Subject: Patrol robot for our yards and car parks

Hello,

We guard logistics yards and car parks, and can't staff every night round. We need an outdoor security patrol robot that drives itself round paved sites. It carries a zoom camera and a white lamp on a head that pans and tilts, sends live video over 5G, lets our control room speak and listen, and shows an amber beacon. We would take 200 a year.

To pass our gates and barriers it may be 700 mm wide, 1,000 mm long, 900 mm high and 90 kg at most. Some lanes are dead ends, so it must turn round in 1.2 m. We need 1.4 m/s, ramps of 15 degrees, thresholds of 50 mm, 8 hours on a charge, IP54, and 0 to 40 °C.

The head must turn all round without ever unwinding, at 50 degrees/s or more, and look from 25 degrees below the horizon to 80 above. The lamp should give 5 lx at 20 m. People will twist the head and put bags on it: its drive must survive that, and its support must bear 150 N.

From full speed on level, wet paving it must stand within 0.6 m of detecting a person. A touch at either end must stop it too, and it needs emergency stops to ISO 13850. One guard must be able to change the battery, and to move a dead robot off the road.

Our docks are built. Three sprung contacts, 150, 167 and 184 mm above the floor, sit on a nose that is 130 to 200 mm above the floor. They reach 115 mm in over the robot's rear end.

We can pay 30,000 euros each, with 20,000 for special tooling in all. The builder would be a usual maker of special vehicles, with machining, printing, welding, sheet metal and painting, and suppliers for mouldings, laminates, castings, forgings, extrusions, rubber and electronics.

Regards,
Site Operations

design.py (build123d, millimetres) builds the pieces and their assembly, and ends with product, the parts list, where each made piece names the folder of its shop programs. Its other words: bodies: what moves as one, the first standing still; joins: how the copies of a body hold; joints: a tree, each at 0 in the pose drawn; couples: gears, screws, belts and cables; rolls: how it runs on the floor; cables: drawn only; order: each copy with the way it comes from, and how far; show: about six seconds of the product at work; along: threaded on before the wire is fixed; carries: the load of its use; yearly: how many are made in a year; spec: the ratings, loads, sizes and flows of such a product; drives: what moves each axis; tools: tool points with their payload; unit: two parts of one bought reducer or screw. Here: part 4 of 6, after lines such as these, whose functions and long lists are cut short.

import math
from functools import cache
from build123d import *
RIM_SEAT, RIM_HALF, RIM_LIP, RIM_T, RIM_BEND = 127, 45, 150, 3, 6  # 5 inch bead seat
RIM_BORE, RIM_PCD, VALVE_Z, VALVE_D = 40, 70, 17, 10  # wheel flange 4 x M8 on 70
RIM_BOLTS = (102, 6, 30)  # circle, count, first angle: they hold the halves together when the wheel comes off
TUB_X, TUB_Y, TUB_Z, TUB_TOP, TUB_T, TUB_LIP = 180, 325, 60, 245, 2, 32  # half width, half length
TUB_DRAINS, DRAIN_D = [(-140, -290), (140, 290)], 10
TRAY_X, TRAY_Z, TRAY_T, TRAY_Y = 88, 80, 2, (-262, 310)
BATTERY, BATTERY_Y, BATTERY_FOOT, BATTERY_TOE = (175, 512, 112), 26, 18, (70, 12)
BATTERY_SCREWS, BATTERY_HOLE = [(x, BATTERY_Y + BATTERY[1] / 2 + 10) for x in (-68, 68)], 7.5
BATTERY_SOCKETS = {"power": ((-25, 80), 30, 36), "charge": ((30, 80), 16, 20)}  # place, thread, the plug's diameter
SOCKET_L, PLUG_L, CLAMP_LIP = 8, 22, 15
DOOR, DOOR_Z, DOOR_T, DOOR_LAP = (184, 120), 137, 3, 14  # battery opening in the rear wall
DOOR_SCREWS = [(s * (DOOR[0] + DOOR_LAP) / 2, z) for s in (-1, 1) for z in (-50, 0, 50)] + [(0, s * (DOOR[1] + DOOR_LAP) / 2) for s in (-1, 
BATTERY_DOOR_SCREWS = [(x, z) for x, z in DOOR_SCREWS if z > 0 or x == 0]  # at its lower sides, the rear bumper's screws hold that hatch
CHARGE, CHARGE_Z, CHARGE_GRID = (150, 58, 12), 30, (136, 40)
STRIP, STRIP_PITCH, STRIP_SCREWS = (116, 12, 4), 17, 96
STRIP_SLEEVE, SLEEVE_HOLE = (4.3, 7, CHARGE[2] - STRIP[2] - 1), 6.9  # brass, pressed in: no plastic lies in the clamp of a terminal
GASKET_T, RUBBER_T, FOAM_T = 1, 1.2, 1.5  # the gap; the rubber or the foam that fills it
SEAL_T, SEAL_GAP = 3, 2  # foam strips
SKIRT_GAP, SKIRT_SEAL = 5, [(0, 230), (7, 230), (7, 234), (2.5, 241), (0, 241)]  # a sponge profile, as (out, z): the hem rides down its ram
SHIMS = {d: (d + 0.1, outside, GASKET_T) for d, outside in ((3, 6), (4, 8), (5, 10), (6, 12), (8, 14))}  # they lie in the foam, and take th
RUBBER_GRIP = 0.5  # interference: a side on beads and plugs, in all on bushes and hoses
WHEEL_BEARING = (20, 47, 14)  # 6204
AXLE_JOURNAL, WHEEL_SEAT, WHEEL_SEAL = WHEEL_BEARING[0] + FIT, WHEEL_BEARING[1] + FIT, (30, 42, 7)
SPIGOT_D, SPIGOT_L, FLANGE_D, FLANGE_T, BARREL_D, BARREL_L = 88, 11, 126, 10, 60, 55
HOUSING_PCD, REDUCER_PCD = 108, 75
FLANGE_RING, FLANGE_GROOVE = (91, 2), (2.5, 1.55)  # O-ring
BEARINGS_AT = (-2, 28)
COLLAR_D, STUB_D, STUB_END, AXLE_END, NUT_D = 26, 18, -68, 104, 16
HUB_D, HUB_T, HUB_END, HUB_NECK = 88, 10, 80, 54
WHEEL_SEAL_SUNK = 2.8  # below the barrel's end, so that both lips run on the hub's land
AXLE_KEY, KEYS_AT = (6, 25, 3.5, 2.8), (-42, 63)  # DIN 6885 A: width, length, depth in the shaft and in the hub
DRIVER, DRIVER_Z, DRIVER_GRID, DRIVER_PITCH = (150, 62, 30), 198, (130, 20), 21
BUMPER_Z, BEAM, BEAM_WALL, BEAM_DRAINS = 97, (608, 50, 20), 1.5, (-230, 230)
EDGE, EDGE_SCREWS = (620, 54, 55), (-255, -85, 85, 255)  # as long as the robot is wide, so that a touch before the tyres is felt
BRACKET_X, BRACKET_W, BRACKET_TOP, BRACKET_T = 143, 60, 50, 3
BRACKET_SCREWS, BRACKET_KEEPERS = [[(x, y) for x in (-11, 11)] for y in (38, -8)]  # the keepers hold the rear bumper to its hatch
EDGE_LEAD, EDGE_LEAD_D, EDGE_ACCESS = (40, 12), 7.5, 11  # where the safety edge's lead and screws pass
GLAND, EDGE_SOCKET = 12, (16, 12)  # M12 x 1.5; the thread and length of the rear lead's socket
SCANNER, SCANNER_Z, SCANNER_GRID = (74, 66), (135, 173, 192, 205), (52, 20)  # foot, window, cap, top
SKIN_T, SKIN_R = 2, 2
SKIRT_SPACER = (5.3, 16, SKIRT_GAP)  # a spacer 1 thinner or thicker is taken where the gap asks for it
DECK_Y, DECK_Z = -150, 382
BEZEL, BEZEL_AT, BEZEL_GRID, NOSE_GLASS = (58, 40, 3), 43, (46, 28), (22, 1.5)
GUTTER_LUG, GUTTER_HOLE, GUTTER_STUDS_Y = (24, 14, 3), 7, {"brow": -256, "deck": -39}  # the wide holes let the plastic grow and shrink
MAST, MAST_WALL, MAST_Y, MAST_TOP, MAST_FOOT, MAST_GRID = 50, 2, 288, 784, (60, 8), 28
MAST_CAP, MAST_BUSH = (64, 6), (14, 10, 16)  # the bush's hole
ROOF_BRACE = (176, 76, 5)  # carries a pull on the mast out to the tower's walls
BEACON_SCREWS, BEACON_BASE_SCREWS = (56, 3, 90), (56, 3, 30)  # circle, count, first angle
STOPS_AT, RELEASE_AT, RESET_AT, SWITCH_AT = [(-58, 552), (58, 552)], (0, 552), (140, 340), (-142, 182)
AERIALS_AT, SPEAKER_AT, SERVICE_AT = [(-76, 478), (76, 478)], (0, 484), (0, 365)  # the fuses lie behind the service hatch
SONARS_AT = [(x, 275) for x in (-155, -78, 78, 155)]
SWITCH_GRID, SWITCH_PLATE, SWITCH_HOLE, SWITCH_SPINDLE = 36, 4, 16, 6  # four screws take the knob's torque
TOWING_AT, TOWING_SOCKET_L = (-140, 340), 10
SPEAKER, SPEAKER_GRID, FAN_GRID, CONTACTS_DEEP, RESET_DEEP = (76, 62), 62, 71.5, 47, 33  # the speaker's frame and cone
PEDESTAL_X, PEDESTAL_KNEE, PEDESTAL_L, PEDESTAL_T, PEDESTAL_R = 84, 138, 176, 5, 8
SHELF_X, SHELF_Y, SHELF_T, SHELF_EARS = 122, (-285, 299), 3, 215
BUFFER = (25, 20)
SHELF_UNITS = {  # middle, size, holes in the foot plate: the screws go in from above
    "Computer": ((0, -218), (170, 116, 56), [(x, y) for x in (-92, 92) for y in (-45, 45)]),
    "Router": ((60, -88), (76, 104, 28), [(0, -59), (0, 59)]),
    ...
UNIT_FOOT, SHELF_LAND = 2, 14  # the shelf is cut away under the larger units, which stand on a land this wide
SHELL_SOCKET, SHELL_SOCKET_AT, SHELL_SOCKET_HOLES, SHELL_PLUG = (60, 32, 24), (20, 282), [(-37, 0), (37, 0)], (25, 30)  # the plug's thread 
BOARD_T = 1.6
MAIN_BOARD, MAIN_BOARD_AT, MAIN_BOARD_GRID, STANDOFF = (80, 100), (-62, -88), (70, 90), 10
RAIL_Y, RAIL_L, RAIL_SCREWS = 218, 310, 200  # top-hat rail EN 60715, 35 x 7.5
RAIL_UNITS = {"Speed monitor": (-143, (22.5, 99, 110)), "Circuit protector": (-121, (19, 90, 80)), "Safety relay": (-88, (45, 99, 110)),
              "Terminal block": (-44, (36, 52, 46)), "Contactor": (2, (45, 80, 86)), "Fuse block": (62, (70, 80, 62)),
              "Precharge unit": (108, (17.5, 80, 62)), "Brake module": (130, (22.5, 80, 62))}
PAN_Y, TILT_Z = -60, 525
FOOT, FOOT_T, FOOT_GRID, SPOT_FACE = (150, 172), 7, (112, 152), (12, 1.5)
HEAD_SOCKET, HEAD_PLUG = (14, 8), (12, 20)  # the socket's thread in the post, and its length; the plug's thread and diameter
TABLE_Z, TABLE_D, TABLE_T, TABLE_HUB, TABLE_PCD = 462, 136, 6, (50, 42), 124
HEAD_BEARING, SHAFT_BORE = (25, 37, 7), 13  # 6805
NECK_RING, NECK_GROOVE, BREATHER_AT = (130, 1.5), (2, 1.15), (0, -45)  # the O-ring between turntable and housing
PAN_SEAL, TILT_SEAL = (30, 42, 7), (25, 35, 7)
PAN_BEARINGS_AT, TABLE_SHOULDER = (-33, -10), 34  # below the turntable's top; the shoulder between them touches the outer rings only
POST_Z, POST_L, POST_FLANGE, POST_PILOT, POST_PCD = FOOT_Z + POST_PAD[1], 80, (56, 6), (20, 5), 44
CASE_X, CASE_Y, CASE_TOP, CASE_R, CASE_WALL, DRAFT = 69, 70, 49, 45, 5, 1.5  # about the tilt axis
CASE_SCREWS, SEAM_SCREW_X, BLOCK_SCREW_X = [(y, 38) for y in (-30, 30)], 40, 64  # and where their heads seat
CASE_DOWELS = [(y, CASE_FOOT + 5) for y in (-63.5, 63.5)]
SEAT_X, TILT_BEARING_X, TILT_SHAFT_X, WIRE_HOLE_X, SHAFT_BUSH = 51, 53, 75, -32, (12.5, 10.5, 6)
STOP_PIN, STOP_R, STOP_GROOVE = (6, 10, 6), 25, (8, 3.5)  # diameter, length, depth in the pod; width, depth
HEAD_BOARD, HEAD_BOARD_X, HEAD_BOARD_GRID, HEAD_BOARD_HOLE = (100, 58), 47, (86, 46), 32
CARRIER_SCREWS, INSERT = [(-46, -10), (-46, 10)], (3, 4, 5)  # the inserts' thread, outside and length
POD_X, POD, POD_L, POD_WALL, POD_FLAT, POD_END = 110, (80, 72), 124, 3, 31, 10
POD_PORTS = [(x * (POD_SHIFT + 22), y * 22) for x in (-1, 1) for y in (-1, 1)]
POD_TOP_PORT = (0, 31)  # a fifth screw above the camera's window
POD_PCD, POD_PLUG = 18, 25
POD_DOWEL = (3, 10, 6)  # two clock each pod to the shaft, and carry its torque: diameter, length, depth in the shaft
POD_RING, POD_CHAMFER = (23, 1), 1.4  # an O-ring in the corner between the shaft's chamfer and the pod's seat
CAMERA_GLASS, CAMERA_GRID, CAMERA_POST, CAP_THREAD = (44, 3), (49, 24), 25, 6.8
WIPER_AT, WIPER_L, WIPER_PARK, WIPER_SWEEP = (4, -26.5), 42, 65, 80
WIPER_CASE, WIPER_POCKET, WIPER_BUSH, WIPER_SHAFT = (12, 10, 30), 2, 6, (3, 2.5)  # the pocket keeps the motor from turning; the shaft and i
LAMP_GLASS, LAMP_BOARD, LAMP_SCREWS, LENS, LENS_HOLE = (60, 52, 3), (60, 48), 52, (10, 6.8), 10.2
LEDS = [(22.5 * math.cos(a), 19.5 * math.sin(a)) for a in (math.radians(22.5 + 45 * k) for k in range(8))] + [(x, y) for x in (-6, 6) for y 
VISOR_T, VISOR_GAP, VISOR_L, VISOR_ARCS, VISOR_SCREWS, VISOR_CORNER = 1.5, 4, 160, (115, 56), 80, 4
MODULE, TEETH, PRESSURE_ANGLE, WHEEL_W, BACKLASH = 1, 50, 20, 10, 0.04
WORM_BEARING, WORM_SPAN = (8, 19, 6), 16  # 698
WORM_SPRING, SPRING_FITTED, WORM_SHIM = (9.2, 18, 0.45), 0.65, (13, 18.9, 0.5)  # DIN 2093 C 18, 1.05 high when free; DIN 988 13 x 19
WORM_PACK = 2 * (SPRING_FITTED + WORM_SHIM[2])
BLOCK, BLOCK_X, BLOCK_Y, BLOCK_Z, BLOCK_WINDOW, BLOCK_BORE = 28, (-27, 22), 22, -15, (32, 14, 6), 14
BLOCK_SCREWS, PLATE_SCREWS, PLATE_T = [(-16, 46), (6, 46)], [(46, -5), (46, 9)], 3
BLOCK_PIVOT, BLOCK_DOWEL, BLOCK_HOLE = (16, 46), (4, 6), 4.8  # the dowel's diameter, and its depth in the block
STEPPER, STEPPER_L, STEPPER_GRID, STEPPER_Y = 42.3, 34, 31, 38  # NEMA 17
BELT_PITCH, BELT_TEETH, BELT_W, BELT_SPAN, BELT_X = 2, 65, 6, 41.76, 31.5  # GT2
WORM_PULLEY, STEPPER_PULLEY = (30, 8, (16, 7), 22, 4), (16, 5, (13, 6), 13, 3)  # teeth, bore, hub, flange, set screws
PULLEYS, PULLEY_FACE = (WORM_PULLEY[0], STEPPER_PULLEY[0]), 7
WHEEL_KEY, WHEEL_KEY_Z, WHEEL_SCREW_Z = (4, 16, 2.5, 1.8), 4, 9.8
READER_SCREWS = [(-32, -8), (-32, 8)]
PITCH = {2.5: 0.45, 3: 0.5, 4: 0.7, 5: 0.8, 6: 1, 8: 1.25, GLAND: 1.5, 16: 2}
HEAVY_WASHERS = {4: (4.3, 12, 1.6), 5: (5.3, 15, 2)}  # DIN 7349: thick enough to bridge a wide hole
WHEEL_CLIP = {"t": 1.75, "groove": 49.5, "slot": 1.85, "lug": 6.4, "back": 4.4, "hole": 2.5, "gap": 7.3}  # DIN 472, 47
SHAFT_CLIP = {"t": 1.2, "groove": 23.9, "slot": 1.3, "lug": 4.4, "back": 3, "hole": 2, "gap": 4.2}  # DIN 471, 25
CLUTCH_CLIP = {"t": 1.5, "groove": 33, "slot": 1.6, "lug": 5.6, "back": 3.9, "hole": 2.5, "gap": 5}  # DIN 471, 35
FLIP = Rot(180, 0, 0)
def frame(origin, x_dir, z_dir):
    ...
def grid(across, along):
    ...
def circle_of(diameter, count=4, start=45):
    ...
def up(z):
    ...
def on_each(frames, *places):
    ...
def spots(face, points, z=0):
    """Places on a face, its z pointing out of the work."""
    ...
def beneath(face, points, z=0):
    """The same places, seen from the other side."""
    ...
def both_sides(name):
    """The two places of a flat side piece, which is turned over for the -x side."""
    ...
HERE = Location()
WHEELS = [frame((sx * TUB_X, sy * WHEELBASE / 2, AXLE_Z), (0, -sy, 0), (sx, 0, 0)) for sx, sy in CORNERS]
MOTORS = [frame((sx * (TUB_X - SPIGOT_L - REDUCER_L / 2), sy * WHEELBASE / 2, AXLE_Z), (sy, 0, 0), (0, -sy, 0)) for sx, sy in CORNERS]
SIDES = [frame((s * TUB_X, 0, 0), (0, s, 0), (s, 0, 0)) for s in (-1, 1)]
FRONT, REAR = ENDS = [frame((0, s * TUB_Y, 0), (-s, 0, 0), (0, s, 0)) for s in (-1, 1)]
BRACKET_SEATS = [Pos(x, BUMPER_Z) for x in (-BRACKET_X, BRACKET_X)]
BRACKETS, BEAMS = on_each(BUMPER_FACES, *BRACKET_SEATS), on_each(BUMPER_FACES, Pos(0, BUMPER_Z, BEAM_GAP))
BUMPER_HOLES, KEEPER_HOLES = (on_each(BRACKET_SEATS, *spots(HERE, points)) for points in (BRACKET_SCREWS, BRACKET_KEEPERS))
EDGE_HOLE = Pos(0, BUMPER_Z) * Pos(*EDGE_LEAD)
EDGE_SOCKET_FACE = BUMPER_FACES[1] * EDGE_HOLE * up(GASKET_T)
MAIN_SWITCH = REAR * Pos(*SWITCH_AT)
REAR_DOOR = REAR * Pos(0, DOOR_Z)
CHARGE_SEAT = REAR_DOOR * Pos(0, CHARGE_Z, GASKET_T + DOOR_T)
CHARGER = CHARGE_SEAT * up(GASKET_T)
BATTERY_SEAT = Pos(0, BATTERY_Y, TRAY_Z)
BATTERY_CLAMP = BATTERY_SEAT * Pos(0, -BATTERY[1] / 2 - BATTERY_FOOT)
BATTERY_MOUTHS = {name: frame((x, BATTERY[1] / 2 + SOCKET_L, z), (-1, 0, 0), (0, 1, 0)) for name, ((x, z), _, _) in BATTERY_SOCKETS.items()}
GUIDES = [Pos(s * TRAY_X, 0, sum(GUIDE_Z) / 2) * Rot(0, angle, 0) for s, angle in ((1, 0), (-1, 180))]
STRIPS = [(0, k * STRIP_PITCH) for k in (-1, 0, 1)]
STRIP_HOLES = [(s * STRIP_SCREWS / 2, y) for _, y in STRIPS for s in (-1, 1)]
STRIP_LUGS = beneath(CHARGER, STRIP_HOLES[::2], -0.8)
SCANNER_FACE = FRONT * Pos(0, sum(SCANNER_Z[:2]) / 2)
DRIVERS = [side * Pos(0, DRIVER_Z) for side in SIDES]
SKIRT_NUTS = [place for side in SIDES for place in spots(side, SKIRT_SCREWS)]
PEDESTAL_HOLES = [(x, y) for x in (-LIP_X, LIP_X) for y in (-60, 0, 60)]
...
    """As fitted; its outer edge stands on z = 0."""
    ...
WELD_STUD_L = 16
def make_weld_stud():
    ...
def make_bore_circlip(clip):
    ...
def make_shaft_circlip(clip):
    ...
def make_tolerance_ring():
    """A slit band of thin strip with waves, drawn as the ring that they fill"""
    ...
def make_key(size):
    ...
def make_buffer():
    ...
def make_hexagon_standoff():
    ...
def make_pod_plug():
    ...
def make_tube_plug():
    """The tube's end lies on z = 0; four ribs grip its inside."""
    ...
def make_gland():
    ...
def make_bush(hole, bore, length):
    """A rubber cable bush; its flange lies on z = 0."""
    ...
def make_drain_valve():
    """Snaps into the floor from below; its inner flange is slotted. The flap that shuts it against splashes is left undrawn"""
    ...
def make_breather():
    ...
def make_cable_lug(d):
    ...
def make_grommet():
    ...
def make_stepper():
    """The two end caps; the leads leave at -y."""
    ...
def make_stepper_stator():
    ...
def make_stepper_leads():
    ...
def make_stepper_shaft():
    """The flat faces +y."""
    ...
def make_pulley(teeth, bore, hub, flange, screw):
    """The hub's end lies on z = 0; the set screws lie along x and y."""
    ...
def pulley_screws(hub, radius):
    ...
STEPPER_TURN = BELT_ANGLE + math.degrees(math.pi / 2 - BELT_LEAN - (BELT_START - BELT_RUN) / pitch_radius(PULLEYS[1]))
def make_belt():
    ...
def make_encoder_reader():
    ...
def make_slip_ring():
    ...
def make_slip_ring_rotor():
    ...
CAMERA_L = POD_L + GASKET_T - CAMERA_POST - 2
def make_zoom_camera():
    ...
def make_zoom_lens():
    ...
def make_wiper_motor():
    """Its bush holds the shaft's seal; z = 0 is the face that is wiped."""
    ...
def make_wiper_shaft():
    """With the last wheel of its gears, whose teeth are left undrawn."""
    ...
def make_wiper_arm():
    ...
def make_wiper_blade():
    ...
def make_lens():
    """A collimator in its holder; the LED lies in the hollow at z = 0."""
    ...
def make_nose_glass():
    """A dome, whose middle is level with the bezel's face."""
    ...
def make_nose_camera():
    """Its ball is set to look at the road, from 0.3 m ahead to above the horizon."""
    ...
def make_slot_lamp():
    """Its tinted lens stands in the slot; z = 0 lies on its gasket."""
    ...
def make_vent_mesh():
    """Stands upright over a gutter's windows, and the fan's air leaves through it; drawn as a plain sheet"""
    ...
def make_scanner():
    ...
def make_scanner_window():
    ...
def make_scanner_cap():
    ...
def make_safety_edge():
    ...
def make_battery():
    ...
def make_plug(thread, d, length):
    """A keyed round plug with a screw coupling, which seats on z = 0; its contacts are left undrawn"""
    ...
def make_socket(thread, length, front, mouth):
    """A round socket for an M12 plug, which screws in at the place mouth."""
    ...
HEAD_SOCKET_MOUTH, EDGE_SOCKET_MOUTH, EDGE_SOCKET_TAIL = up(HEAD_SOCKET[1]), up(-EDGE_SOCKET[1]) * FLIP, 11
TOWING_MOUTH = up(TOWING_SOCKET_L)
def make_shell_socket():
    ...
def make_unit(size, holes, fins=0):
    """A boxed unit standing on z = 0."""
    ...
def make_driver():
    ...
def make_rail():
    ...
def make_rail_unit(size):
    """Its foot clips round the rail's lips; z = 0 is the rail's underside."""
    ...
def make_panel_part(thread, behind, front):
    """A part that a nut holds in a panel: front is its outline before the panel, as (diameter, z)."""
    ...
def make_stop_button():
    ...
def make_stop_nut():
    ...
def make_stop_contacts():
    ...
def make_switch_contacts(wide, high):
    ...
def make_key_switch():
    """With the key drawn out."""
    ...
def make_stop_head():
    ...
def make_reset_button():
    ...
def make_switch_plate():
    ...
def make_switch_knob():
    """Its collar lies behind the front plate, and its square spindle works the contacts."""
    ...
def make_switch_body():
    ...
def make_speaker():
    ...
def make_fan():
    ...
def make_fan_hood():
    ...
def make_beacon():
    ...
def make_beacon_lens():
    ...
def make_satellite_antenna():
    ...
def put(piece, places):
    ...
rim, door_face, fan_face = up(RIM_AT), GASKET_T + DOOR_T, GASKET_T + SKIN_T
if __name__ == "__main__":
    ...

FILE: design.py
    scanner, reset, roof_under = FRONT * up(GASKET_T), BACK * Pos(*RESET_AT), -SKIN_T - ROOF_BRACE[2]
    reducer_screws = on_each(WHEELS, *spots(HERE, circle_of(REDUCER_PCD), FLANGE_T))
    driver_screws = on_each(DRIVERS, *spots(HERE, grid(*DRIVER_GRID)))
    wheel_bearings = on_each(WHEELS, *map(up, BEARINGS_AT))
    head_bearings = on_each([TABLE], *map(up, PAN_BEARINGS_AT)) + on_each([TILT * side for side in OUTWARD], up(TILT_BEARING_X))
    worm_bearings = on_each(DRIVES, WORM * up(-WORM_SPAN - WORM_BEARING[2]), WORM * up(WORM_SPAN))
    worm_shims = on_each(DRIVES, WORM * up(-WORM_TAIL - WORM_PACK), WORM * up(-WORM_TAIL) * FLIP)
    worm_pulleys = on_each(DRIVES, WORM * up(BELT_X + PULLEY_FACE / 2 + 1 + WORM_PULLEY[2][1]) * FLIP)
    steppers = on_each(DRIVES, STEPPER_BODY)
    stepper_shafts = on_each(DRIVES, STEPPER_FACE * Rot(0, 0, STEPPER_TURN - 90))
    stepper_pulleys = on_each(DRIVES, STEPPER_FACE * Rot(0, 0, STEPPER_TURN) * up(BELT_X - BLOCK_X[1] + PULLEY_FACE / 2 + 1 + STEPPER_PULLEY[2][1]) * FLIP)
    wheels = on_each(DRIVES, HERE)
    readers = on_each(DRIVES, up(BLOCK_Z))
    pod_ends = on_each(POD_FACES + POD_BACKS, up(GASKET_T))
    camera = POD_BACKS[0] * up(GASKET_T) * FLIP
    lamp_board = POD_FACES[1] * up(GASKET_T - BOARD_T)
    buffers = spots(HERE, SHELF_HOLES, TUB_TOP) + spots(HEAD_FOOT, grid(*FOOT_GRID), -BUFFER[1])
    rail, beacon, release = SHELF * Pos(0, RAIL_Y), BEACON_TOP_FACE * up(GASKET_T), BACK * Pos(*RELEASE_AT)
    glands = [FRONT * EDGE_HOLE, BEACON_SEAT * up(-SKIN_T) * FLIP]
    gutter_washers, wiper = on_each(GUTTER_STUDS, up(SEAL_GAP + GUTTER_LUG[2])), WIPER * Rot(0, 0, WIPER_PARK)

    def shelf_unit(name, fins=0):
        at, size, holes = SHELF_UNITS[name]
        return SHELF * Pos(*at) * make_unit(size, holes, fins)

    def rail_unit(name):
        x, size = RAIL_UNITS[name]
        return rail * Pos(x, 0) * make_rail_unit(size)

    def on_flat(pulleys, size, flat):
        """Two set screws 4 long: the first bears on the flat."""
        return on_each(pulleys, pulley_screws(size[2], flat + 4)[0], pulley_screws(size[2], size[1] / 2 + 4)[1])

    assembly = Compound(children=[
        HERE * make_tub(),  # Tub-1
        FRONT * make_front_wall(),  # Front wall-1
        REAR * make_rear_wall(),  # Rear wall-1
        *put(make_axle_pad(), on_each(WHEELS, up(-TUB_T))),  # Axle pad
        *put(make_bumper_pad(), on_each(on_each(ENDS, *BRACKET_SEATS), up(-TUB_T))),  # Bumper pad
        HERE * make_battery_tray(),  # Battery tray-1
        *put(make_clinch_nut(6), beneath(HERE, BATTERY_SCREWS, TRAY_Z - TRAY_T)),  # Tray nut
        *put(make_battery_guide(), GUIDES),  # Battery guide
        BATTERY_CLAMP * make_battery_clamp(),  # Battery clamp-1
        BATTERY_CLAMP * up(BATTERY_TOE[1] + SEAL_GAP) * make_battery_pad(),  # Battery pad-1
        *put(make_clinch_nut(5), on_each(SKIRT_NUTS, up(-TUB_T) * FLIP)),  # Skirt nut
        *put(make_clinch_nut(6), beneath(HERE, LIP_NUTS, TUB_TOP - TUB_T)),  # Lip nut
        *put(make_clinch_nut(4), beneath(REAR_DOOR, BATTERY_DOOR_SCREWS, -TUB_T) + beneath(SERVICE, DOOR_SCREWS, -SKIN_T)),  # Hatch nut
        EARTH * up(-TUB_T) * make_ring(0, 5, 12),  # Earth stud-1
        EARTH * make_cable_lug(5),  # Earth lug-1
        EARTH * up(0.8) * make_nut(5, 8, 4.7),  # Earth nut-1
        *put(make_drain_valve(), beneath(HERE, TUB_DRAINS, TUB_Z)),  # Drain valve
        *put(make_skirt_seal(), SIDES),  # Skirt seal
        *put(make_ring(*SKIRT_SPACER), SKIRT_NUTS),  # Skirt spacer
        FRONT * make_nose_seal(),  # Nose seal-1
        REAR * make_tail_seal(),  # Tail seal-1
        *put(make_bearing_housing(), WHEELS),  # Bearing housing
        *put(make_o_ring(*FLANGE_RING), on_each(WHEELS, up(FLANGE_GROOVE[1] / 2))),  # Housing O-ring
        *put(make_cap_screw(8, 20), on_each(WHEELS, *spots(HERE, circle_of(HOUSING_PCD), FLANGE_T))),  # Housing screw
        *put(make_axle(), WHEELS),  # Axle
        *put(make_inner_ring(WHEEL_BEARING), wheel_bearings),  # Wheel bearing inner
        *put(make_outer_ring(WHEEL_BEARING), wheel_bearings),  # Wheel bearing outer
        *put(make_bore_circlip(WHEEL_CLIP), on_each(WHEELS, up(HOUSING_GROOVE + 0.05))),  # Wheel circlip
        *put(make_shaft_seal(WHEEL_SEAL, dust_lip=True), on_each(WHEELS, up(BARREL_L - WHEEL_SEAL_SUNK) * FLIP)),  # Wheel seal
        *put(make_key(AXLE_KEY), on_each(WHEELS, *AXLE_KEYSEATS)),  # Axle key
        *put(make_hub(), WHEELS),  # Hub
        *put(make_v_ring(), on_each(WHEELS, up(BARREL_L))),  # Hub V-ring
        *put(make_ring(17, 30, 3), on_each(WHEELS, up(HUB_END))),  # Hub washer
        *put(make_nut(NUT_D, 24, 14.8, 4.8), on_each(WHEELS, up(HUB_END + 3))),  # Hub nut
        *put(make_rim_half(), on_each(WHEELS, rim * FLIP, rim)),  # Rim half
        *put(make_rim_band(), on_each(WHEELS, rim)),  # Rim band
        *put(make_tyre(), on_each(WHEELS, rim)),  # Tyre
        *put(make_inner_tube(), on_each(WHEELS, rim)),  # Inner tube
        *put(make_cap_screw(6, 16), on_each(WHEELS, *spots(rim, circle_of(*RIM_BOLTS), RIM_T))),  # Rim bolt
        *put(make_nut(6, 10, 5.2, 1.8), on_each(WHEELS, *beneath(rim, circle_of(*RIM_BOLTS), -RIM_T))),  # Rim nut
        *put(make_cap_screw(8, 16), on_each(WHEELS, *spots(rim, circle_of(RIM_PCD), RIM_T))),  # Wheel screw
        *put(make_reducer(), WHEELS),  # Reducer
        *put(make_reducer_output(), WHEELS),  # Reducer output
        *put(make_motor_stator(), MOTORS),  # Motor stator
        *put(make_motor_rotor(), MOTORS),  # Motor rotor
        *put(make_motor_brake(), MOTORS),  # Motor brake
        *put(make_motor_encoder(), MOTORS),  # Motor encoder
        *put(make_ring(6.7, 11, 1), reducer_screws),  # Bonded seal
        *put(make_cap_screw(6, 35), on_each(reducer_screws, up(1))),  # Reducer screw
        *put(make_driver(), on_each(DRIVERS, up(-TUB_T))),  # Motor driver
        *put(make_ring(4.3, 9, 0.8), driver_screws),  # Driver washer
        *put(make_button_screw(4, 10), on_each(driver_screws, up(0.8))),  # Driver screw
        glands[0] * make_gland(),  # Edge gland-1
        glands[1] * make_gland(),  # Beacon gland-1
        *put(make_nut(GLAND, 15, 2.8), on_each(glands, up(-TUB_T) * FLIP)),  # Gland nut
        EDGE_SOCKET_FACE * up(-GASKET_T) * make_ring(EDGE_SOCKET[0], 20, RUBBER_T),  # Edge socket seal-1
        EDGE_SOCKET_FACE * make_socket(*EDGE_SOCKET, [(20, 0), (20, 3), (12, 4), (8, EDGE_SOCKET_TAIL)], EDGE_SOCKET_MOUTH),  # Edge socket-1
        EDGE_SOCKET_FACE * up(-door_face) * FLIP * make_nut(EDGE_SOCKET[0], 19, 2.8),  # Edge socket nut-1
        EDGE_SOCKET_FACE * EDGE_SOCKET_MOUTH * make_plug(HEAD_PLUG[0], 15, PLUG_L),  # Edge plug-1
        *put(make_bumper_bracket(), BRACKETS),  # Bumper bracket
        *put(make_bumper_beam(), BEAMS),  # Bumper beam
        *put(make_tube_plug(), on_each(BEAMS, *[up(BEAM[2] / 2) * side * up(BEAM[0] / 2) for side in OUTWARD])),  # Beam plug
        *put(make_safety_edge(), on_each(BEAMS, up(BEAM[2]))),  # Safety edge
        *put(make_button_screw(5, 12), on_each(BEAMS, *[Pos(x, 0, BEAM[2] - BEAM_WALL) * FLIP for x in EDGE_SCREWS])),  # Edge screw
        *put(make_ring(5, EDGE_LEAD_D + RUBBER_GRIP, BEAM[2] + 4), on_each(BEAMS, Pos(*EDGE_LEAD, BEAM[2]) * FLIP)),  # Edge lead sleeve
        *put(make_button_screw(8, 20), on_each(BRACKETS, *spots(HERE, BRACKET_SCREWS, BRACKET_T))),  # Bumper screw
        *put(make_sunk_screw(4, 8), on_each(on_each([REAR * up(GASKET_T)], *KEEPER_HOLES), FLIP)),  # Keeper screw
        *put(make_ring(*SHIMS[8]), on_each([REAR], *BUMPER_HOLES)),  # Bumper shim
        SCANNER_FACE * make_grommet(),  # Scanner grommet-1
        SCANNER_FACE * make_scanner_gasket(),  # Scanner gasket-1
        scanner * make_scanner(),  # Scanner-1
        scanner * make_scanner_window(),  # Scanner window-1
        scanner * make_scanner_cap(),  # Scanner cap-1
        *put(make_button_screw(4, 10), beneath(SCANNER_FACE, grid(*SCANNER_GRID), -TUB_T)),  # Scanner screw
        BATTERY_SEAT * make_battery(),  # Battery-1
        BATTERY_SEAT * BATTERY_MOUTHS["power"] * make_plug(*BATTERY_SOCKETS["power"][1:], PLUG_L),  # Battery plug-1
        BATTERY_SEAT * BATTERY_MOUTHS["charge"] * make_plug(*BATTERY_SOCKETS["charge"][1:], PLUG_L),  # Charge plug-1
        *put(make_cap_screw(6, 12), spots(HERE, BATTERY_SCREWS, TRAY_Z + 3)),  # Battery screw
        REAR * make_battery_gasket(),  # Battery gasket-1
        SERVICE * make_rear_gasket(),  # Rear gasket-1
        *put(make_ring(*SHIMS[4]), spots(REAR_DOOR, BATTERY_DOOR_SCREWS) + spots(SERVICE, DOOR_SCREWS) + spots(SLOPE, hatch_holes(), -SKIN_T)),  # Hatch shim
        REAR * up(GASKET_T) * make_rear_hatch(),  # Rear hatch-1
        *put(make_button_screw(4, 10), spots(REAR_DOOR, BATTERY_DOOR_SCREWS, door_face)),  # Rear hatch screw
        *put(make_clinch_nut(4), beneath(CHARGE_SEAT, grid(*CHARGE_GRID), -DOOR_T)),  # Charge block nut
        REAR_DOOR * up(door_face) * make_charge_gasket(),  # Charge gasket-1
        CHARGER * make_charge_block(),  # Charge block-1
        *put(make_sunk_screw(4, 20), spots(CHARGER, grid(*CHARGE_GRID), CHARGE[2])),  # Charge block screw
        *put(make_charge_strip(), spots(CHARGER, STRIPS, CHARGE[2] - STRIP[2] - 1)),  # Charge strip
        *put(make_sunk_screw(4, 20), spots(CHARGER, STRIP_HOLES, CHARGE[2] - 1)),  # Strip screw
        *put(make_ring(*STRIP_SLEEVE), spots(CHARGER, STRIP_HOLES)),  # Strip sleeve
        *put(make_ring(4.3, 9, 0.8), beneath(CHARGER, STRIP_HOLES)),  # Strip washer
        *put(make_cable_lug(4), STRIP_LUGS),  # Strip lug
        *put(make_nut(4, 7, 3.2), on_each(STRIP_LUGS, up(0.8)) + beneath(CHARGER, STRIP_HOLES[1::2], -0.8)),  # Strip nut
        *put(make_buffer(), buffers),  # Rubber mount
        *put(make_button_screw(6, 8), spots(SHELF, SHELF_HOLES)),  # Shelf screw
        SHELF * make_shelf(),  # Shelf-1
        shelf_unit("Computer", 15),  # Computer-1
        shelf_unit("Router"),  # Router-1
        shelf_unit("Inertial unit"),  # Inertial unit-1
        shelf_unit("Network switch"),  # Network switch-1
        shelf_unit("Converter 24 V", 8),  # Converter 24 V-1
        shelf_unit("Converter 12 V", 8),  # Converter 12 V-1
        SHELF * Pos(*SHELL_SOCKET_AT) * make_shell_socket(),  # Shell socket-1
        SHELL_MOUTH * make_plug(*SHELL_PLUG, PLUG_L),  # Shell plug-1
        *put(make_clinch_nut(4), beneath(SHELF, UNIT_HOLES, -SHELF_T)),  # Unit nut
        *put(make_button_screw(4, 8), spots(SHELF, UNIT_HOLES, UNIT_FOOT)),  # Unit screw
        *put(make_ring(3, 4.2, STANDOFF), on_each(MAIN_BOARD_HOLES, up(-SHELF_T))),  # Board standoff
        MAIN_BOARD_FACE * make_main_board(),  # Main board-1
        *put(make_button_screw(3, 6), on_each(MAIN_BOARD_HOLES, up(STANDOFF - SHELF_T + BOARD_T))),  # Main board screw
        *put(make_clinch_nut(4), beneath(SHELF, RAIL_HOLES, -SHELF_T)),  # Rail nut
        rail * make_rail(),  # Rail-1
        *put(make_button_screw(4, 8), spots(SHELF, RAIL_HOLES, 1)),  # Rail screw
        rail_unit("Safety relay"),  # Safety relay-1
        rail_unit("Terminal block"),  # Terminal block-1
        rail_unit("Contactor"),  # Contactor-1
        rail_unit("Fuse block"),  # Fuse block-1
        rail_unit("Precharge unit"),  # Precharge unit-1
        rail_unit("Speed monitor"),  # Speed monitor-1
        rail_unit("Circuit protector"),  # Circuit protector-1
        rail_unit("Brake module"),  # Brake module-1
        Pos(0, PAN_Y) * make_pedestal(),  # Pedestal-1
        *put(make_clinch_nut(6), beneath(Pos(0, PAN_Y), grid(*FOOT_GRID), DECK_Z - PEDESTAL_T)),  # Pedestal nut
        *put(make_cap_screw(6, 12), spots(Pos(0, PAN_Y), PEDESTAL_HOLES, TUB_TOP + PEDESTAL_T)),  # Pedestal screw
        HERE * make_nose_panel(),  # Nose panel-1
        HERE * make_scanner_niche(),  # Scanner niche-1
        HERE * make_tower_panel(),  # Tower panel-1
        MAST_SEAT * up(-SKIN_T) * make_roof_brace(),  # Roof brace-1
        HERE * make_side_panel_right(),  # Side panel right-1
        HERE * make_side_panel_left(),  # Side panel left-1
        *put(make_cheek(), both_sides("cheek")),  # Cheek
        *put(make_wing(), both_sides("wing")),  # Wing
        *put(make_tower_side(), both_sides("flank")),  # Tower side
        BACK * make_tail_panel(),  # Tail panel-1
        SLOPE * up(-SKIN_T) * make_hatch_frame(),  # Hatch frame-1
        *put(make_ring(*HEAVY_WASHERS[5]), on_each(SKIRT_NUTS, up(SKIRT_GAP + SKIN_T))),  # Skirt washer
        *put(make_button_screw(5, 16), on_each(SKIRT_NUTS, up(SKIRT_GAP + SKIN_T + HEAVY_WASHERS[5][2]))),  # Skirt screw
        SLOPE * up(-SKIN_T) * make_front_gasket(),  # Front gasket-1
        SLOPE * up(GASKET_T) * make_front_hatch(),  # Front hatch-1
        *put(make_button_screw(4, 8), spots(SLOPE, hatch_holes(), GASKET_T)),  # Front hatch screw
        BEZEL_FACE * make_camera_bezel(),  # Camera bezel-1
        BEZEL_FACE * make_nose_glass(),  # Nose glass-1
        BEZEL_FACE * up(-SKIN_T) * make_nose_camera(),  # Nose camera-1
        *put(make_button_screw(3, 10), spots(BEZEL_FACE, grid(*BEZEL_GRID), BEZEL[2])),  # Bezel screw

        *put(make_ring(0, 3, 10), on_each(SLOT_HOLES, FLIP)),  # Lamp stud
        *put(make_lamp_gasket(), on_each(SLOTS, up(-SKIN_T) * FLIP)),  # Lamp gasket
        *put(make_slot_lamp(), on_each(SLOTS, up(-SKIN_T - GASKET_T))),  # Slot lamp
        *put(make_nut(3, 5.5, 2.4, 1.6), on_each(SLOT_HOLES, up(-SKIN_T - GASKET_T - 3) * FLIP)),  # Lamp nut
        *put(make_weld_stud(), GUTTER_STUDS),  # Gutter stud
        *put(make_gutter_tape(), GUTTERS),  # Gutter tape
        *put(make_vent_gutter(), GUTTERS),  # Vent gutter
        *put(make_ring(*HEAVY_WASHERS[4]), gutter_washers),  # Gutter washer
        *put(make_nut(4, 7, 3.2, 1.8), on_each(gutter_washers, up(HEAVY_WASHERS[4][2]))),  # Gutter nut
        *put(make_vent_mesh(), on_each(GUTTERS, *GUTTER_SIDES)),  # Vent mesh
        HERE * make_drain_hose_right(),  # Drain hose right-1
        HERE * make_drain_hose_left(),  # Drain hose left-1
        HERE * make_rear_hose_right(),  # Rear hose right-1
        HERE * make_rear_hose_left(),  # Rear hose left-1
        MAST_SEAT * make_mast_gasket(),  # Mast gasket-1
        *put(make_ring(*SHIMS[6]), spots(MAST_SEAT, grid(MAST_GRID, MAST_GRID))),  # Mast shim
        MAST_SEAT * up(GASKET_T) * make_mast_foot(),  # Mast foot-1
        MAST_SEAT * up(roof_under) * FLIP * make_bush(*MAST_BUSH),  # Mast bush-1
        Pos(MAST_ROOT) * make_mast(),  # Mast-1
        Pos(0, MAST_Y, MAST_TOP) * make_mast_cap(),  # Mast cap-1
        Pos(0, MAST_Y, MAST_TOP) * make_satellite_antenna(),  # Satellite antenna-1
        *put(make_button_screw(6, 16), beneath(MAST_SEAT, grid(MAST_GRID, MAST_GRID), roof_under)),  # Mast screw
        BEACON_TOP_FACE * make_beacon_base(),  # Beacon base-1
        BEACON_SEAT * make_beacon_gasket(),  # Beacon gasket-1
        *put(make_ring(*SHIMS[5]), spots(BEACON_SEAT, circle_of(*BEACON_BASE_SCREWS))),  # Beacon shim
        BEACON_TOP_FACE * make_beacon_seal(),  # Beacon seal-1
        beacon * make_beacon(),  # Beacon-1
        beacon * make_beacon_lens(),  # Beacon lens-1
        *put(make_button_screw(4, 12), beneath(BEACON_TOP_FACE, circle_of(*BEACON_SCREWS), -5)),  # Beacon screw
        *put(make_tapping_screw(4.2, 13), beneath(BEACON_SEAT, circle_of(*BEACON_BASE_SCREWS), -SKIN_T)),  # Beacon base screw
        *put(make_stop_button(), STOPS),  # Stop button
        *put(make_stop_head(), STOPS),  # Stop button head
        *put(make_stop_nut(), STOPS),  # Stop button nut
        *put(make_stop_contacts(), STOPS),  # Stop button contacts
        MAIN_SWITCH * make_switch_plate(),  # Main switch-1
        MAIN_SWITCH * make_switch_knob(),  # Main switch knob-1
        MAIN_SWITCH * make_switch_body(),  # Main switch contacts-1
        *put(make_button_screw(4, 16), spots(MAIN_SWITCH, grid(SWITCH_GRID, SWITCH_GRID), SWITCH_PLATE)),  # Main switch screw
        release * make_key_switch(),  # Brake release-1
        release * make_switch_contacts(30, 40),  # Brake release contacts-1
        release * make_stop_nut(),  # Brake release nut-1
        TOWING * make_ring(EDGE_SOCKET[0], 20, RUBBER_T),  # Towing socket seal-1
        TOWING * up(GASKET_T) * make_socket(*EDGE_SOCKET, [(20, 0), (20, TOWING_SOCKET_L)], TOWING_MOUTH),  # Towing socket-1
        TOWING * up(-SKIN_T) * FLIP * make_nut(EDGE_SOCKET[0], 19, 2.8),  # Towing socket nut-1
        TOWING * up(GASKET_T) * TOWING_MOUTH * make_plug(HEAD_PLUG[0], 15, 14),  # Towing cap-1
        reset * make_ring(16, 18, RUBBER_T),  # Reset seal-1
        reset * up(GASKET_T) * make_reset_button(),  # Reset button-1
        reset * up(-SKIN_T) * FLIP * make_nut(16, 18, 3),  # Reset nut-1
        *put(make_ring(12, 30, RUBBER_T), spots(BACK, AERIALS_AT)),  # Antenna seal
        *put(make_panel_part(12, 14, [(48, 0), (48, 8), (38, 15)]), spots(BACK, AERIALS_AT, GASKET_T)),  # Radio antenna
        *put(make_nut(12, 15, 4), beneath(BACK, AERIALS_AT, -SKIN_T)),  # Antenna nut
        *put(make_ring(18, 24, RUBBER_T), spots(BACK, SONARS_AT)),  # Sensor seal
        *put(make_panel_part(18, 28, [(24, 0), (22, 3)]), spots(BACK, SONARS_AT, GASKET_T)),  # Ultrasonic sensor
        *put(make_nut(18, 22, 4), beneath(BACK, SONARS_AT, -SKIN_T)),  # Sensor nut
        BACK * Pos(*SPEAKER_AT, -SKIN_T - RUBBER_T) * make_speaker_gasket(),  # Speaker gasket-1
        BACK * Pos(*SPEAKER_AT, -SKIN_T - GASKET_T) * make_speaker(),  # Speaker-1
        *put(make_button_screw(4, 8), spots(BACK * Pos(*SPEAKER_AT), grid(SPEAKER_GRID, SPEAKER_GRID))),  # Speaker screw
        SERVICE * up(GASKET_T) * make_service_hatch(),  # Service hatch-1
        *put(make_button_screw(4, 8), spots(SERVICE, DOOR_SCREWS, fan_face)),  # Service hatch screw
        SERVICE * up(GASKET_T) * make_fan(),  # Fan-1
        SERVICE * up(fan_face) * make_fan_hood(),  # Fan hood-1
        *put(make_button_screw(4, 20), spots(SERVICE, grid(FAN_GRID, FAN_GRID), fan_face + 10)),  # Fan screw
        HEAD_FOOT * up(-BUFFER[1]) * make_cable_boot(),  # Cable boot-1
        HEAD_FOOT * make_head_base(),  # Head base-1
        *put(make_button_screw(6, 12), spots(HEAD_FOOT, grid(*FOOT_GRID), FOOT_T - SPOT_FACE[1])),  # Head screw
        Pos(0, PAN_Y, POST_Z) * make_pan_post(),  # Pan post-1
        *put(make_cap_screw(4, 14), beneath(HEAD_FOOT, circle_of(POST_PCD))),  # Post screw
        HEAD_SOCKET_FACE * make_socket(*HEAD_SOCKET, [(18, 0), (18, HEAD_SOCKET[1])], HEAD_SOCKET_MOUTH),  # Head socket-1
        HEAD_SOCKET_FACE * HEAD_SOCKET_MOUTH * make_plug(*HEAD_PLUG, 2 * PLUG_L),  # Head plug-1
        TABLE * make_turntable(),  # Turntable-1
        TABLE * up(-NECK_GROOVE[1] / 2) * make_o_ring(*NECK_RING),  # Neck O-ring-1
        TABLE * Pos(*BREATHER_AT, -TABLE_T) * FLIP * make_breather(),  # Breather-1
        TABLE * up(0.5 - TABLE_HUB[1]) * make_shaft_seal(PAN_SEAL),  # Pan seal-1
        *put(make_inner_ring(HEAD_BEARING), head_bearings),  # Head bearing inner
        *put(make_outer_ring(HEAD_BEARING), head_bearings),  # Head bearing outer
        *put(make_shaft_circlip(SHAFT_CLIP), [Pos(0, PAN_Y, POST_Z + POST_GROOVE + 0.05)] + on_each([TILT * OUTWARD[1]], *[up(z + 0.05) for z in TILT_GROOVES])),  # Shaft circlip
        Pos(0, PAN_Y, POST_Z + POST_L) * make_slip_ring(),  # Slip ring-1
        Pos(0, PAN_Y, POST_Z + POST_L) * make_slip_ring_rotor(),  # Slip ring rotor-1
        *put(make_cap_screw(2.5, 6), spots(Pos(0, PAN_Y), SLIP_RING_SCREWS, POST_Z + POST_L + 2)),  # Slip ring screw
        *put(make_ring(HEAD_BEARING[0] + 0.06, 40, 5), on_each(readers, up(1))),  # Encoder ring
        *put(make_encoder_reader(), readers),  # Encoder reader
        *put(make_button_screw(3, 12), on_each(readers, *spots(HERE, READER_SCREWS, 6))),  # Reader screw
        *put(make_clutch_hub(), wheels),  # Clutch hub
        *put(make_tolerance_ring(), wheels),  # Tolerance ring
        *put(make_worm_wheel(), wheels),  # Worm wheel
        *put(make_shaft_circlip(CLUTCH_CLIP), on_each(wheels, up(WHEEL_W / 2 + 0.05))),  # Clutch circlip
        *put(make_key(WHEEL_KEY), on_each(wheels, WHEEL_KEYSEAT)),  # Wheel key
        *put(make_set_screw(3, 5), on_each(wheels, WHEEL_SCREW)),  # Wheel set screw
        *put(make_worm_block(), DRIVES),  # Worm block
        *put(make_cap_screw(4, 12), beneath(TABLE, BLOCK_SCREWS, -TABLE_T)),  # Pan block screw
        *put(make_cap_screw(4, 20), spots(TILT * OUTWARD[1], case_points(BLOCK_SCREWS), BLOCK_SCREW_X)),  # Tilt block screw
        TABLE * Pos(*BLOCK_PIVOT, -TABLE_T) * make_ring(0, BLOCK_DOWEL[0], TABLE_T + BLOCK_DOWEL[1]),  # Pan block dowel-1
        TILT_DRIVE * Pos(*BLOCK_PIVOT, BLOCK_Z + SEAT_X - CASE_X) * make_ring(0, BLOCK_DOWEL[0], CASE_X - SEAT_X + BLOCK_DOWEL[1]),  # Tilt block dowel-1
        *put(make_worm(), on_each(DRIVES, WORM)),  # Worm
        *put(make_inner_ring(WORM_BEARING), worm_bearings),  # Worm bearing inner
        *put(make_outer_ring(WORM_BEARING), worm_bearings),  # Worm bearing outer
        *put(make_ring(*WORM_SHIM), worm_shims),  # Worm shim
        *put(make_disc_spring(), on_each(worm_shims, up(WORM_SHIM[2]))),  # Worm disc spring
        *put(make_motor_plate(), on_each(DRIVES, PLATE)),  # Motor plate
        *put(make_button_screw(3, 8), on_each(DRIVES, *spots(PLATE, PLATE_SCREWS, PLATE_T))),  # Plate screw
        *put(make_stepper(), steppers),  # Stepper
        *put(make_stepper_stator(), steppers),  # Stepper stator
        *put(make_stepper_leads(), steppers),  # Stepper leads
        *put(make_stepper_shaft(), stepper_shafts),  # Stepper shaft
        *put(make_button_screw(3, 6), on_each(DRIVES, *spots(STEPPER_FACE, grid(STEPPER_GRID, STEPPER_GRID), PLATE_T))),  # Stepper screw
        *put(make_pulley(*WORM_PULLEY), worm_pulleys),  # Worm pulley
        *put(make_pulley(*STEPPER_PULLEY), stepper_pulleys),  # Stepper pulley
        *put(make_set_screw(4, 4), on_flat(worm_pulleys, WORM_PULLEY, WORM_BEARING[0] / 2 - WORM_FLAT[0])),  # Worm pulley screw
        *put(make_set_screw(3, 4), on_flat(stepper_pulleys, STEPPER_PULLEY, 2)),  # Stepper pulley screw
        *put(make_belt(), on_each(DRIVES, WORM * up(BELT_X) * Rot(0, 0, BELT_ANGLE))),  # Belt
        TILT * make_housing_right(),  # Housing right-1
        TILT * Rot(0, 0, 180) * make_housing_left(),  # Housing left-1
        TILT * OUTWARD[1] * make_housing_gasket(),  # Housing gasket-1
        *put(make_ring(0, 3, 10), spots(TILT * OUTWARD[1], CASE_DOWELS, -5)),  # Housing dowel
        *put(make_ring(*SHIMS[3]), spots(TILT * OUTWARD[1], CASE_DOWELS, -GASKET_T / 2)),  # Dowel shim
        *put(make_ring(*SHIMS[4]), spots(TILT * OUTWARD[1], CASE_SCREWS, -GASKET_T / 2)),  # Seam shim
        *put(make_cap_screw(4, 50), spots(TILT * OUTWARD[0], CASE_SCREWS, SEAM_SCREW_X)),  # Seam screw
        *put(make_button_screw(4, 16), beneath(TABLE, circle_of(TABLE_PCD), -TABLE_T)),  # Turntable screw
        TABLE * make_board_carrier(),  # Board carrier-1
        *put(make_insert(), on_each([TABLE], *CARRIER_POSTS, *beneath(HERE, CARRIER_SCREWS))),  # Carrier insert
        *put(make_button_screw(3, 10), beneath(TABLE, CARRIER_SCREWS, -TABLE_T)),  # Carrier screw
        HEAD_BOARD_FACE * make_head_board(),  # Head board-1
        *put(make_button_screw(3, 8), spots(HEAD_BOARD_FACE, grid(*HEAD_BOARD_GRID), BOARD_T)),  # Head board screw
        TILT * OUTWARD[1] * make_tilt_shaft(),  # Tilt shaft-1
        TILT * OUTWARD[1] * TILT_WIRE_HOLE * make_bush(*SHAFT_BUSH),  # Shaft bush-1
        *put(make_ring(0, *POD_DOWEL[:2]), on_each([TILT * OUTWARD[1]], *on_each(TILT_DOWELS, up(-POD_DOWEL[2])))),  # Pod dowel
        *put(make_shaft_seal(TILT_SEAL), on_each([TILT * side for side in OUTWARD], up(CASE_X) * FLIP)),  # Tilt seal
        *put(make_o_ring(*POD_RING), on_each([TILT * side for side in OUTWARD], up(TILT_SHAFT_X - 0.3 * POD_CHAMFER))),  # Pod O-ring
        *put(make_pod_tube(), PODS),  # Pod tube
        PODS[0] * STOP_HOLE * up(-STOP_PIN[2]) * make_ring(0, *STOP_PIN[:2]),  # Stop pin-1
        *put(make_cap_screw(3, 10), on_each(PODS, *spots(POD_INSIDE, circle_of(POD_PCD)))),  # Pod screw
        *put(make_pod_plug(), on_each(PODS, frame((POD_SEAT, 0, 0), (0, 1, 0), (1, 0, 0)))),  # Pod plug
        *put(make_pod_gasket(), POD_FACES + POD_BACKS),  # Pod gasket
        pod_ends[0] * make_camera_front(),  # Camera front-1
        pod_ends[1] * make_lamp_front(),  # Lamp front-1
        *put(make_pod_cap(), pod_ends[2:]),  # Pod cap
        *put(make_sunk_screw(3, 16), on_each(pod_ends, *spots(HERE, POD_PORTS, POD_END)) + spots(pod_ends[0], [POD_TOP_PORT], POD_END)),  # Pod end screw
        pod_ends[0] * up(POD_END - CAMERA_GLASS[1]) * make_ring(0, *CAMERA_GLASS),  # Camera glass-1
        WIPER * make_wiper_motor(),  # Wiper motor-1
        wiper * make_wiper_shaft(),  # Wiper shaft-1
        WIPER * make_ring(WIPER_BUSH, 8, RUBBER_T),  # Wiper seal-1
        WIPER * up(GASKET_T) * make_nut(WIPER_BUSH, 8, 2),  # Wiper nut-1
        wiper * make_wiper_arm(),  # Wiper arm-1
        wiper * make_wiper_blade(),  # Wiper blade-1
        pod_ends[1] * up(POD_END - LAMP_GLASS[2]) * make_lamp_window(),  # Lamp window-1
        lamp_board * make_lamp_board(),  # Lamp board-1
        *put(make_lens(), spots(lamp_board, LEDS, BOARD_T)),  # Lamp lens
        *put(make_button_screw(3, 6), beneath(lamp_board, LAMP_HOLES)),  # Lamp board screw
        *put(make_hexagon_standoff(), spots(camera, grid(*CAMERA_GRID))),  # Camera standoff
        camera * up(CAMERA_POST) * make_zoom_camera(),  # Zoom camera-1
        camera * up(CAMERA_POST + CAMERA_L) * make_zoom_lens(),  # Zoom lens-1
        *put(make_cap_screw(3, 6), spots(camera, grid(*CAMERA_GRID), CAMERA_POST + 2)),  # Camera screw
        *put(make_ring(3.2, 6, VISOR_GAP), on_each(PODS, *VISOR_HOLES)),  # Visor spacer
        *put(make_visor(), PODS),  # Visor
        *put(make_button_screw(3, 10), on_each(PODS, *[hole * up(VISOR_GAP + VISOR_T) for hole in VISOR_HOLES])),  # Visor screw
    ])


# ---- The product

def made(name, material, finish, **more):
    return name, {"folder": name.lower().replace(" ", "_"), "material": material, "finish": finish, **more}


def bought(name, what, finish=None, material=None, grams=None, **more):
    return name, {k: v for k, v in {"bought": what, "finish": finish, "material": material, "grams": grams, **more}.items() if v}


def threads(places, d, depth, male=False, pitch=None):
    return [{"male": male, "d": d, "pitch": pitch or PITCH[d], "from": tuple(p.position), "to": tuple((p * up(-depth)).position)} for p in places]


def panel_thread(d, pitch, length, male):
    return threads([HERE if male else FLIP], d, length, male, pitch)


STEEL, SHEET, BAR, CAST = "mild steel S235", "aluminium 5052-H32", "aluminium 6061-T6", "aluminium A356"
WHITE, BLACK, GREY, RUBBER, INOX = "#f2f2f4 paint", "#1b1d20 paint", "#a9ada4 paint", "black rubber", "stainless steel"
DRIVE_UNIT = "right-angle planetary gearbox 25:1, hollow shaft 18, with brushless servo motor 48 V 250 W 3000 rpm, 24 V spring brake 1.3 N m and 1024-line encoder with two separate outputs"
LIDAR = "2D safety laser scanner 24 V 4 W, 25 m, Ethernet, two protective fields switched by a pair of inputs, on a pair of OSSD outputs, IP67"
ZOOM = "network zoom camera block 12 V 5 W, 20x, 4 MP, with a wiper output"
WIPER_UNIT = "camera wiper gear motor 12 V 0.6 W, 0.05 N m, self-parking, D shaft 3 in a sealed M6 bush"
BEACON = "LED warning beacon 12 V 3 W, amber, IP65"
STOP = "emergency stop button 22 mm, 40 mm head, twist release, 2 NC"
SWITCH = "rotary battery isolator switch 60 V DC 100 A, plate 48 x 48, four M4 inserts on 36 x 36, IP65"
RELEASE = "brake-release key switch for a 22 mm hole, key trapped when on, 2 NO + 1 NC, 24 V 4 A, IP65"
NEMA = "NEMA stepper motor 17, 42 x 34, D shaft 5, 0.26 N m"
SLIP = "capsule slip ring 12.5 mm, 12 ways, 2 A, with Ethernet pairs"
ENCODER = "magnetic encoder ring and reader 40, bore 25, absolute 16 bit, 3.3 V"
# Screws in metal threads take medium thread locker, those through tub, skin or charging block a sealing one; it isn't listed as a join
SCREWS = {
    "ISO4762 M8x16": ["Wheel screw"], "ISO4762 M6x35": ["Reducer screw"], "ISO4762 M6x16": ["Rim bolt"],
    "ISO4762 M6x12": ["Pedestal screw", "Battery screw"], "ISO4762 M4x50": ["Seam screw"],
    "ISO4762 M4x20": ["Tilt block screw"], "ISO4762 M4x14": ["Post screw"], "ISO4762 M4x12": ["Pan block screw"], "ISO4762 M3x10": ["Pod screw"],
    "ISO4762 M3x6": ["Camera screw"], "ISO4762 M2.5x6": ["Slip ring screw"],
    "ISO7380 M6x16": ["Mast screw"], "ISO7380 M6x12": ["Head screw"], "ISO7380 M6x8": ["Shelf screw"],
    "ISO7380 M5x16": ["Skirt screw"], "ISO7380 M5x12": ["Edge screw"], "ISO7380 M4x20": ["Fan screw"], "ISO7380 M4x16": ["Turntable screw", "Main switch screw"],
    "ISO7380 M4x12": ["Beacon screw"], "ISO7380 M4x10": ["Scanner screw", "Rear hatch screw", "Driver screw"],
    "ISO7380 M4x8": ["Rail screw", "Unit screw", "Front hatch screw", "Service hatch screw", "Speaker screw"],
    "ISO7380 M3x12": ["Reader screw"], "ISO7380 M3x10": ["Bezel screw", "Visor screw", "Carrier screw"],
    "ISO7380 M3x8": ["Plate screw", "Head board screw"], "ISO7380 M3x6": ["Main board screw", "Stepper screw", "Lamp board screw"],
    "ISO10642 M4x20": ["Strip screw", "Charge block screw"], "ISO10642 M4x8": ["Keeper screw"], "ISO10642 M3x16": ["Pod end screw"],
    "ISO4026 M4x4": ["Worm pulley screw"], "ISO4026 M3x5": ["Wheel set screw"], "ISO4026 M3x4": ["Stepper pulley screw"],
    "TAPPING 4.2x13": ["Beacon base screw"],
    "ISO7040 M16": ["Hub nut"], "ISO7040 M6": ["Rim nut"], "ISO10511 M4": ["Gutter nut"], "ISO10511 M3": ["Lamp nut"],
    "ISO7089 M16": ["Hub washer"], "ISO4032 M5": ["Earth nut"], "ISO4032 M4": ["Strip nut"],
    "CLINCH M6": ["Lip nut", "Pedestal nut", "Tray nut"], "CLINCH M5": ["Skirt nut"], "CLINCH M4": ["Hatch nut", "Rail nut", "Unit nut", "Charge block nut"],
    "STANDOFF M3x10": ["Board standoff"], "STUD M5x12": ["Earth stud"], "ISO2338 3x10": ["Housing dowel", "Pod dowel"], "ISO2338 6x10": ["Stop pin"],
    "ISO2338 4x12": ["Pan block dowel"], "ISO2338 4x24": ["Tilt block dowel"],
}
UNITS = {
    "Computer": ("fanless computer 12 V 35 W, with audio amplifier", "#3a3f45 paint", 1100),
    "Router": ("5G router 12 V 8 W, with satellite receiver", "#30343a paint", 260),
    "Inertial unit": ("inertial measurement unit 5 V 0.4 W, CAN", "#c0281e paint", 70),
    "Network switch": ("Ethernet switch 12 V 3 W, 5 ports, passive PoE", "#2a4a80 paint", 180),
    "Converter 24 V": ("DC converter 48 V to 24 V, 6 A, fused", "aluminium", 260),
    "Converter 12 V": ("DC converter 48 V to 12 V, 10 A, fused", "aluminium", 260),
}
PIECES = dict([
    *[made(name, STEEL, BLACK) for name in ("Tub", "Front wall", "Rear wall", "Axle pad", "Bumper pad", "Battery tray", "Battery clamp",
                                            "Battery guide", "Rear hatch", "Bumper beam", "Bumper bracket")],
    *[made(name, SHEET, WHITE) for name in ("Nose panel", "Tower panel", "Side panel right", "Side panel left", "Cheek", "Wing", "Tower side",
                                            "Tail panel", "Scanner niche", "Hatch frame", "Front hatch", "Service hatch", "Roof brace")],
    *[made(name, "foam", RUBBER) for name in ("Skirt seal", "Nose seal", "Tail seal", "Rear gasket", "Front gasket", "Housing gasket", "Battery pad",
                                              "Battery gasket", "Mast gasket", "Beacon gasket")],
    *[made(name, "rubber EPDM", RUBBER) for name in ("Pod gasket", "Speaker gasket", "Scanner gasket", "Charge gasket", "Lamp gasket", "Beacon seal", "Cable boot")],
    *[made(name, SHEET, "aluminium") for name in ("Pedestal", "Shelf", "Rim half")],
    *[made(name, CAST, GREY) for name in ("Head base", "Housing right", "Housing left")],
    *[made(name, BAR, GREY) for name in ("Turntable", "Camera front", "Lamp front", "Pod cap")],
    *[made(name, "FR4", "green") for name in ("Main board", "Head board", "Lamp board")],
    made("Pod tube", "aluminium 6063-T6", GREY), made("Visor", SHEET, GREY), made("Camera bezel", SHEET, "#d2d3d6 paint"),
    made("Mast", "aluminium 6063-T6", WHITE), made("Mast foot", SHEET, WHITE), made("Mast cap", "ASA", "#f2f2f4 plastic"),
    *[made(name, "ASA", "black plastic") for name in ("Beacon base", "Vent gutter", "Board carrier")], made("Lamp window", "acrylic", "clear"),
    made("Bearing housing", BAR, "black anodised aluminium"), made("Worm block", BAR, "aluminium"),
    made("Axle", "steel C45", "zinc steel"), made("Hub", "steel C45", "zinc steel"), made("Worm", "steel C45", "polished steel"),
    *[made(name, "stainless steel 303", INOX) for name in ("Pan post", "Tilt shaft", "Clutch hub")],
    made("Motor plate", "structural steel S355", "zinc steel"),
    made("Charge block", "acetal (POM)", "black plastic"), made("Charge strip", "copper", "nickel"),
    *[bought(name, what, INOX) for what, names in SCREWS.items() for name in names],
    bought("Housing screw", "ISO4762 M8x20", "blackened stainless steel"), bought("Bumper screw", "ISO7380 M8x20", "blackened stainless steel"),
    bought("Lamp stud", "STUD M3x10", WHITE), bought("Driver washer", "NYLON M4", "black plastic"),
    *[bought(name, "GLAND M12", "black plastic") for name in ("Edge gland", "Beacon gland")],

    bought("Gland nut", "thin panel nut M12x1.5, hexagon 15, 2.8 thick, brass", "nickel", "brass", 2, threads=panel_thread(GLAND, 1.5, 2.8, False)),
    bought("Carrier insert", "INSERT M3x5", "brass"), bought("Strip washer", "ISO7089 M4", "brass"),
    bought("Strip sleeve", "round spacer M4 x 7, bore 4.3, outside 7, brass", "brass", "brass", 1.4),
    bought("Bonded seal", "bonded seal M6, 6.7 x 11 x 1, nitrile, 400 bar", "zinc steel", "steel", 0.3),
    *[bought(name, f"shim ring {d} x {SHIMS[d][1]} x 1, stainless, DIN 988", INOX, "stainless steel 304", grams) for name, d, grams in (
        ("Hatch shim", 4, 0.3), ("Seam shim", 4, 0.3), ("Dowel shim", 3, 0.2), ("Beacon shim", 5, 0.5), ("Mast shim", 6, 0.7), ("Bumper shim", 8, 0.8))],
    bought("Skirt spacer", "round spacer M5 x 5, bore 5.3, outside 16, aluminium", "aluminium", "aluminium", 2.4),
    *[bought(name, "heavy washer {} x {} x {}, DIN 7349, stainless".format(*HEAVY_WASHERS[d]), INOX, "stainless steel 304", grams)
      for name, d, grams in (("Skirt washer", 5, 2.4), ("Gutter washer", 4, 1.2))],
    bought("Gutter stud", "capacitor-discharge weld stud M4 x 16, AlMg3, ISO 13918 PT", "aluminium", SHEET, 0.6,
           threads=threads([up(WELD_STUD_L)], 4, WELD_STUD_L - 1.5, True)),
    bought("Gutter tape", "self-adhesive closed-cell EPDM foam tape 5 x 3, from the roll", RUBBER, "foam", 1),
    bought("Worm wheel", "stock throated worm wheel, module 1, 50 teeth, one start, right hand, 53 x 10, bored 35", "bronze", "phosphor bronze", 92),
    bought("Worm disc spring", "disc spring DIN 2093 C, 18 x 9.2 x 0.45, 214 N", "blackened spring steel", "spring steel", 0.66),
    bought("Worm shim", "shim ring 13 x 19 x 0.5, DIN 988", "bright steel", "spring steel", 0.6),
    bought("Beam plug", "tube end plug or cap, plug for tube 50 x 20 x 1-2", "black plastic", "LDPE", 6.5),
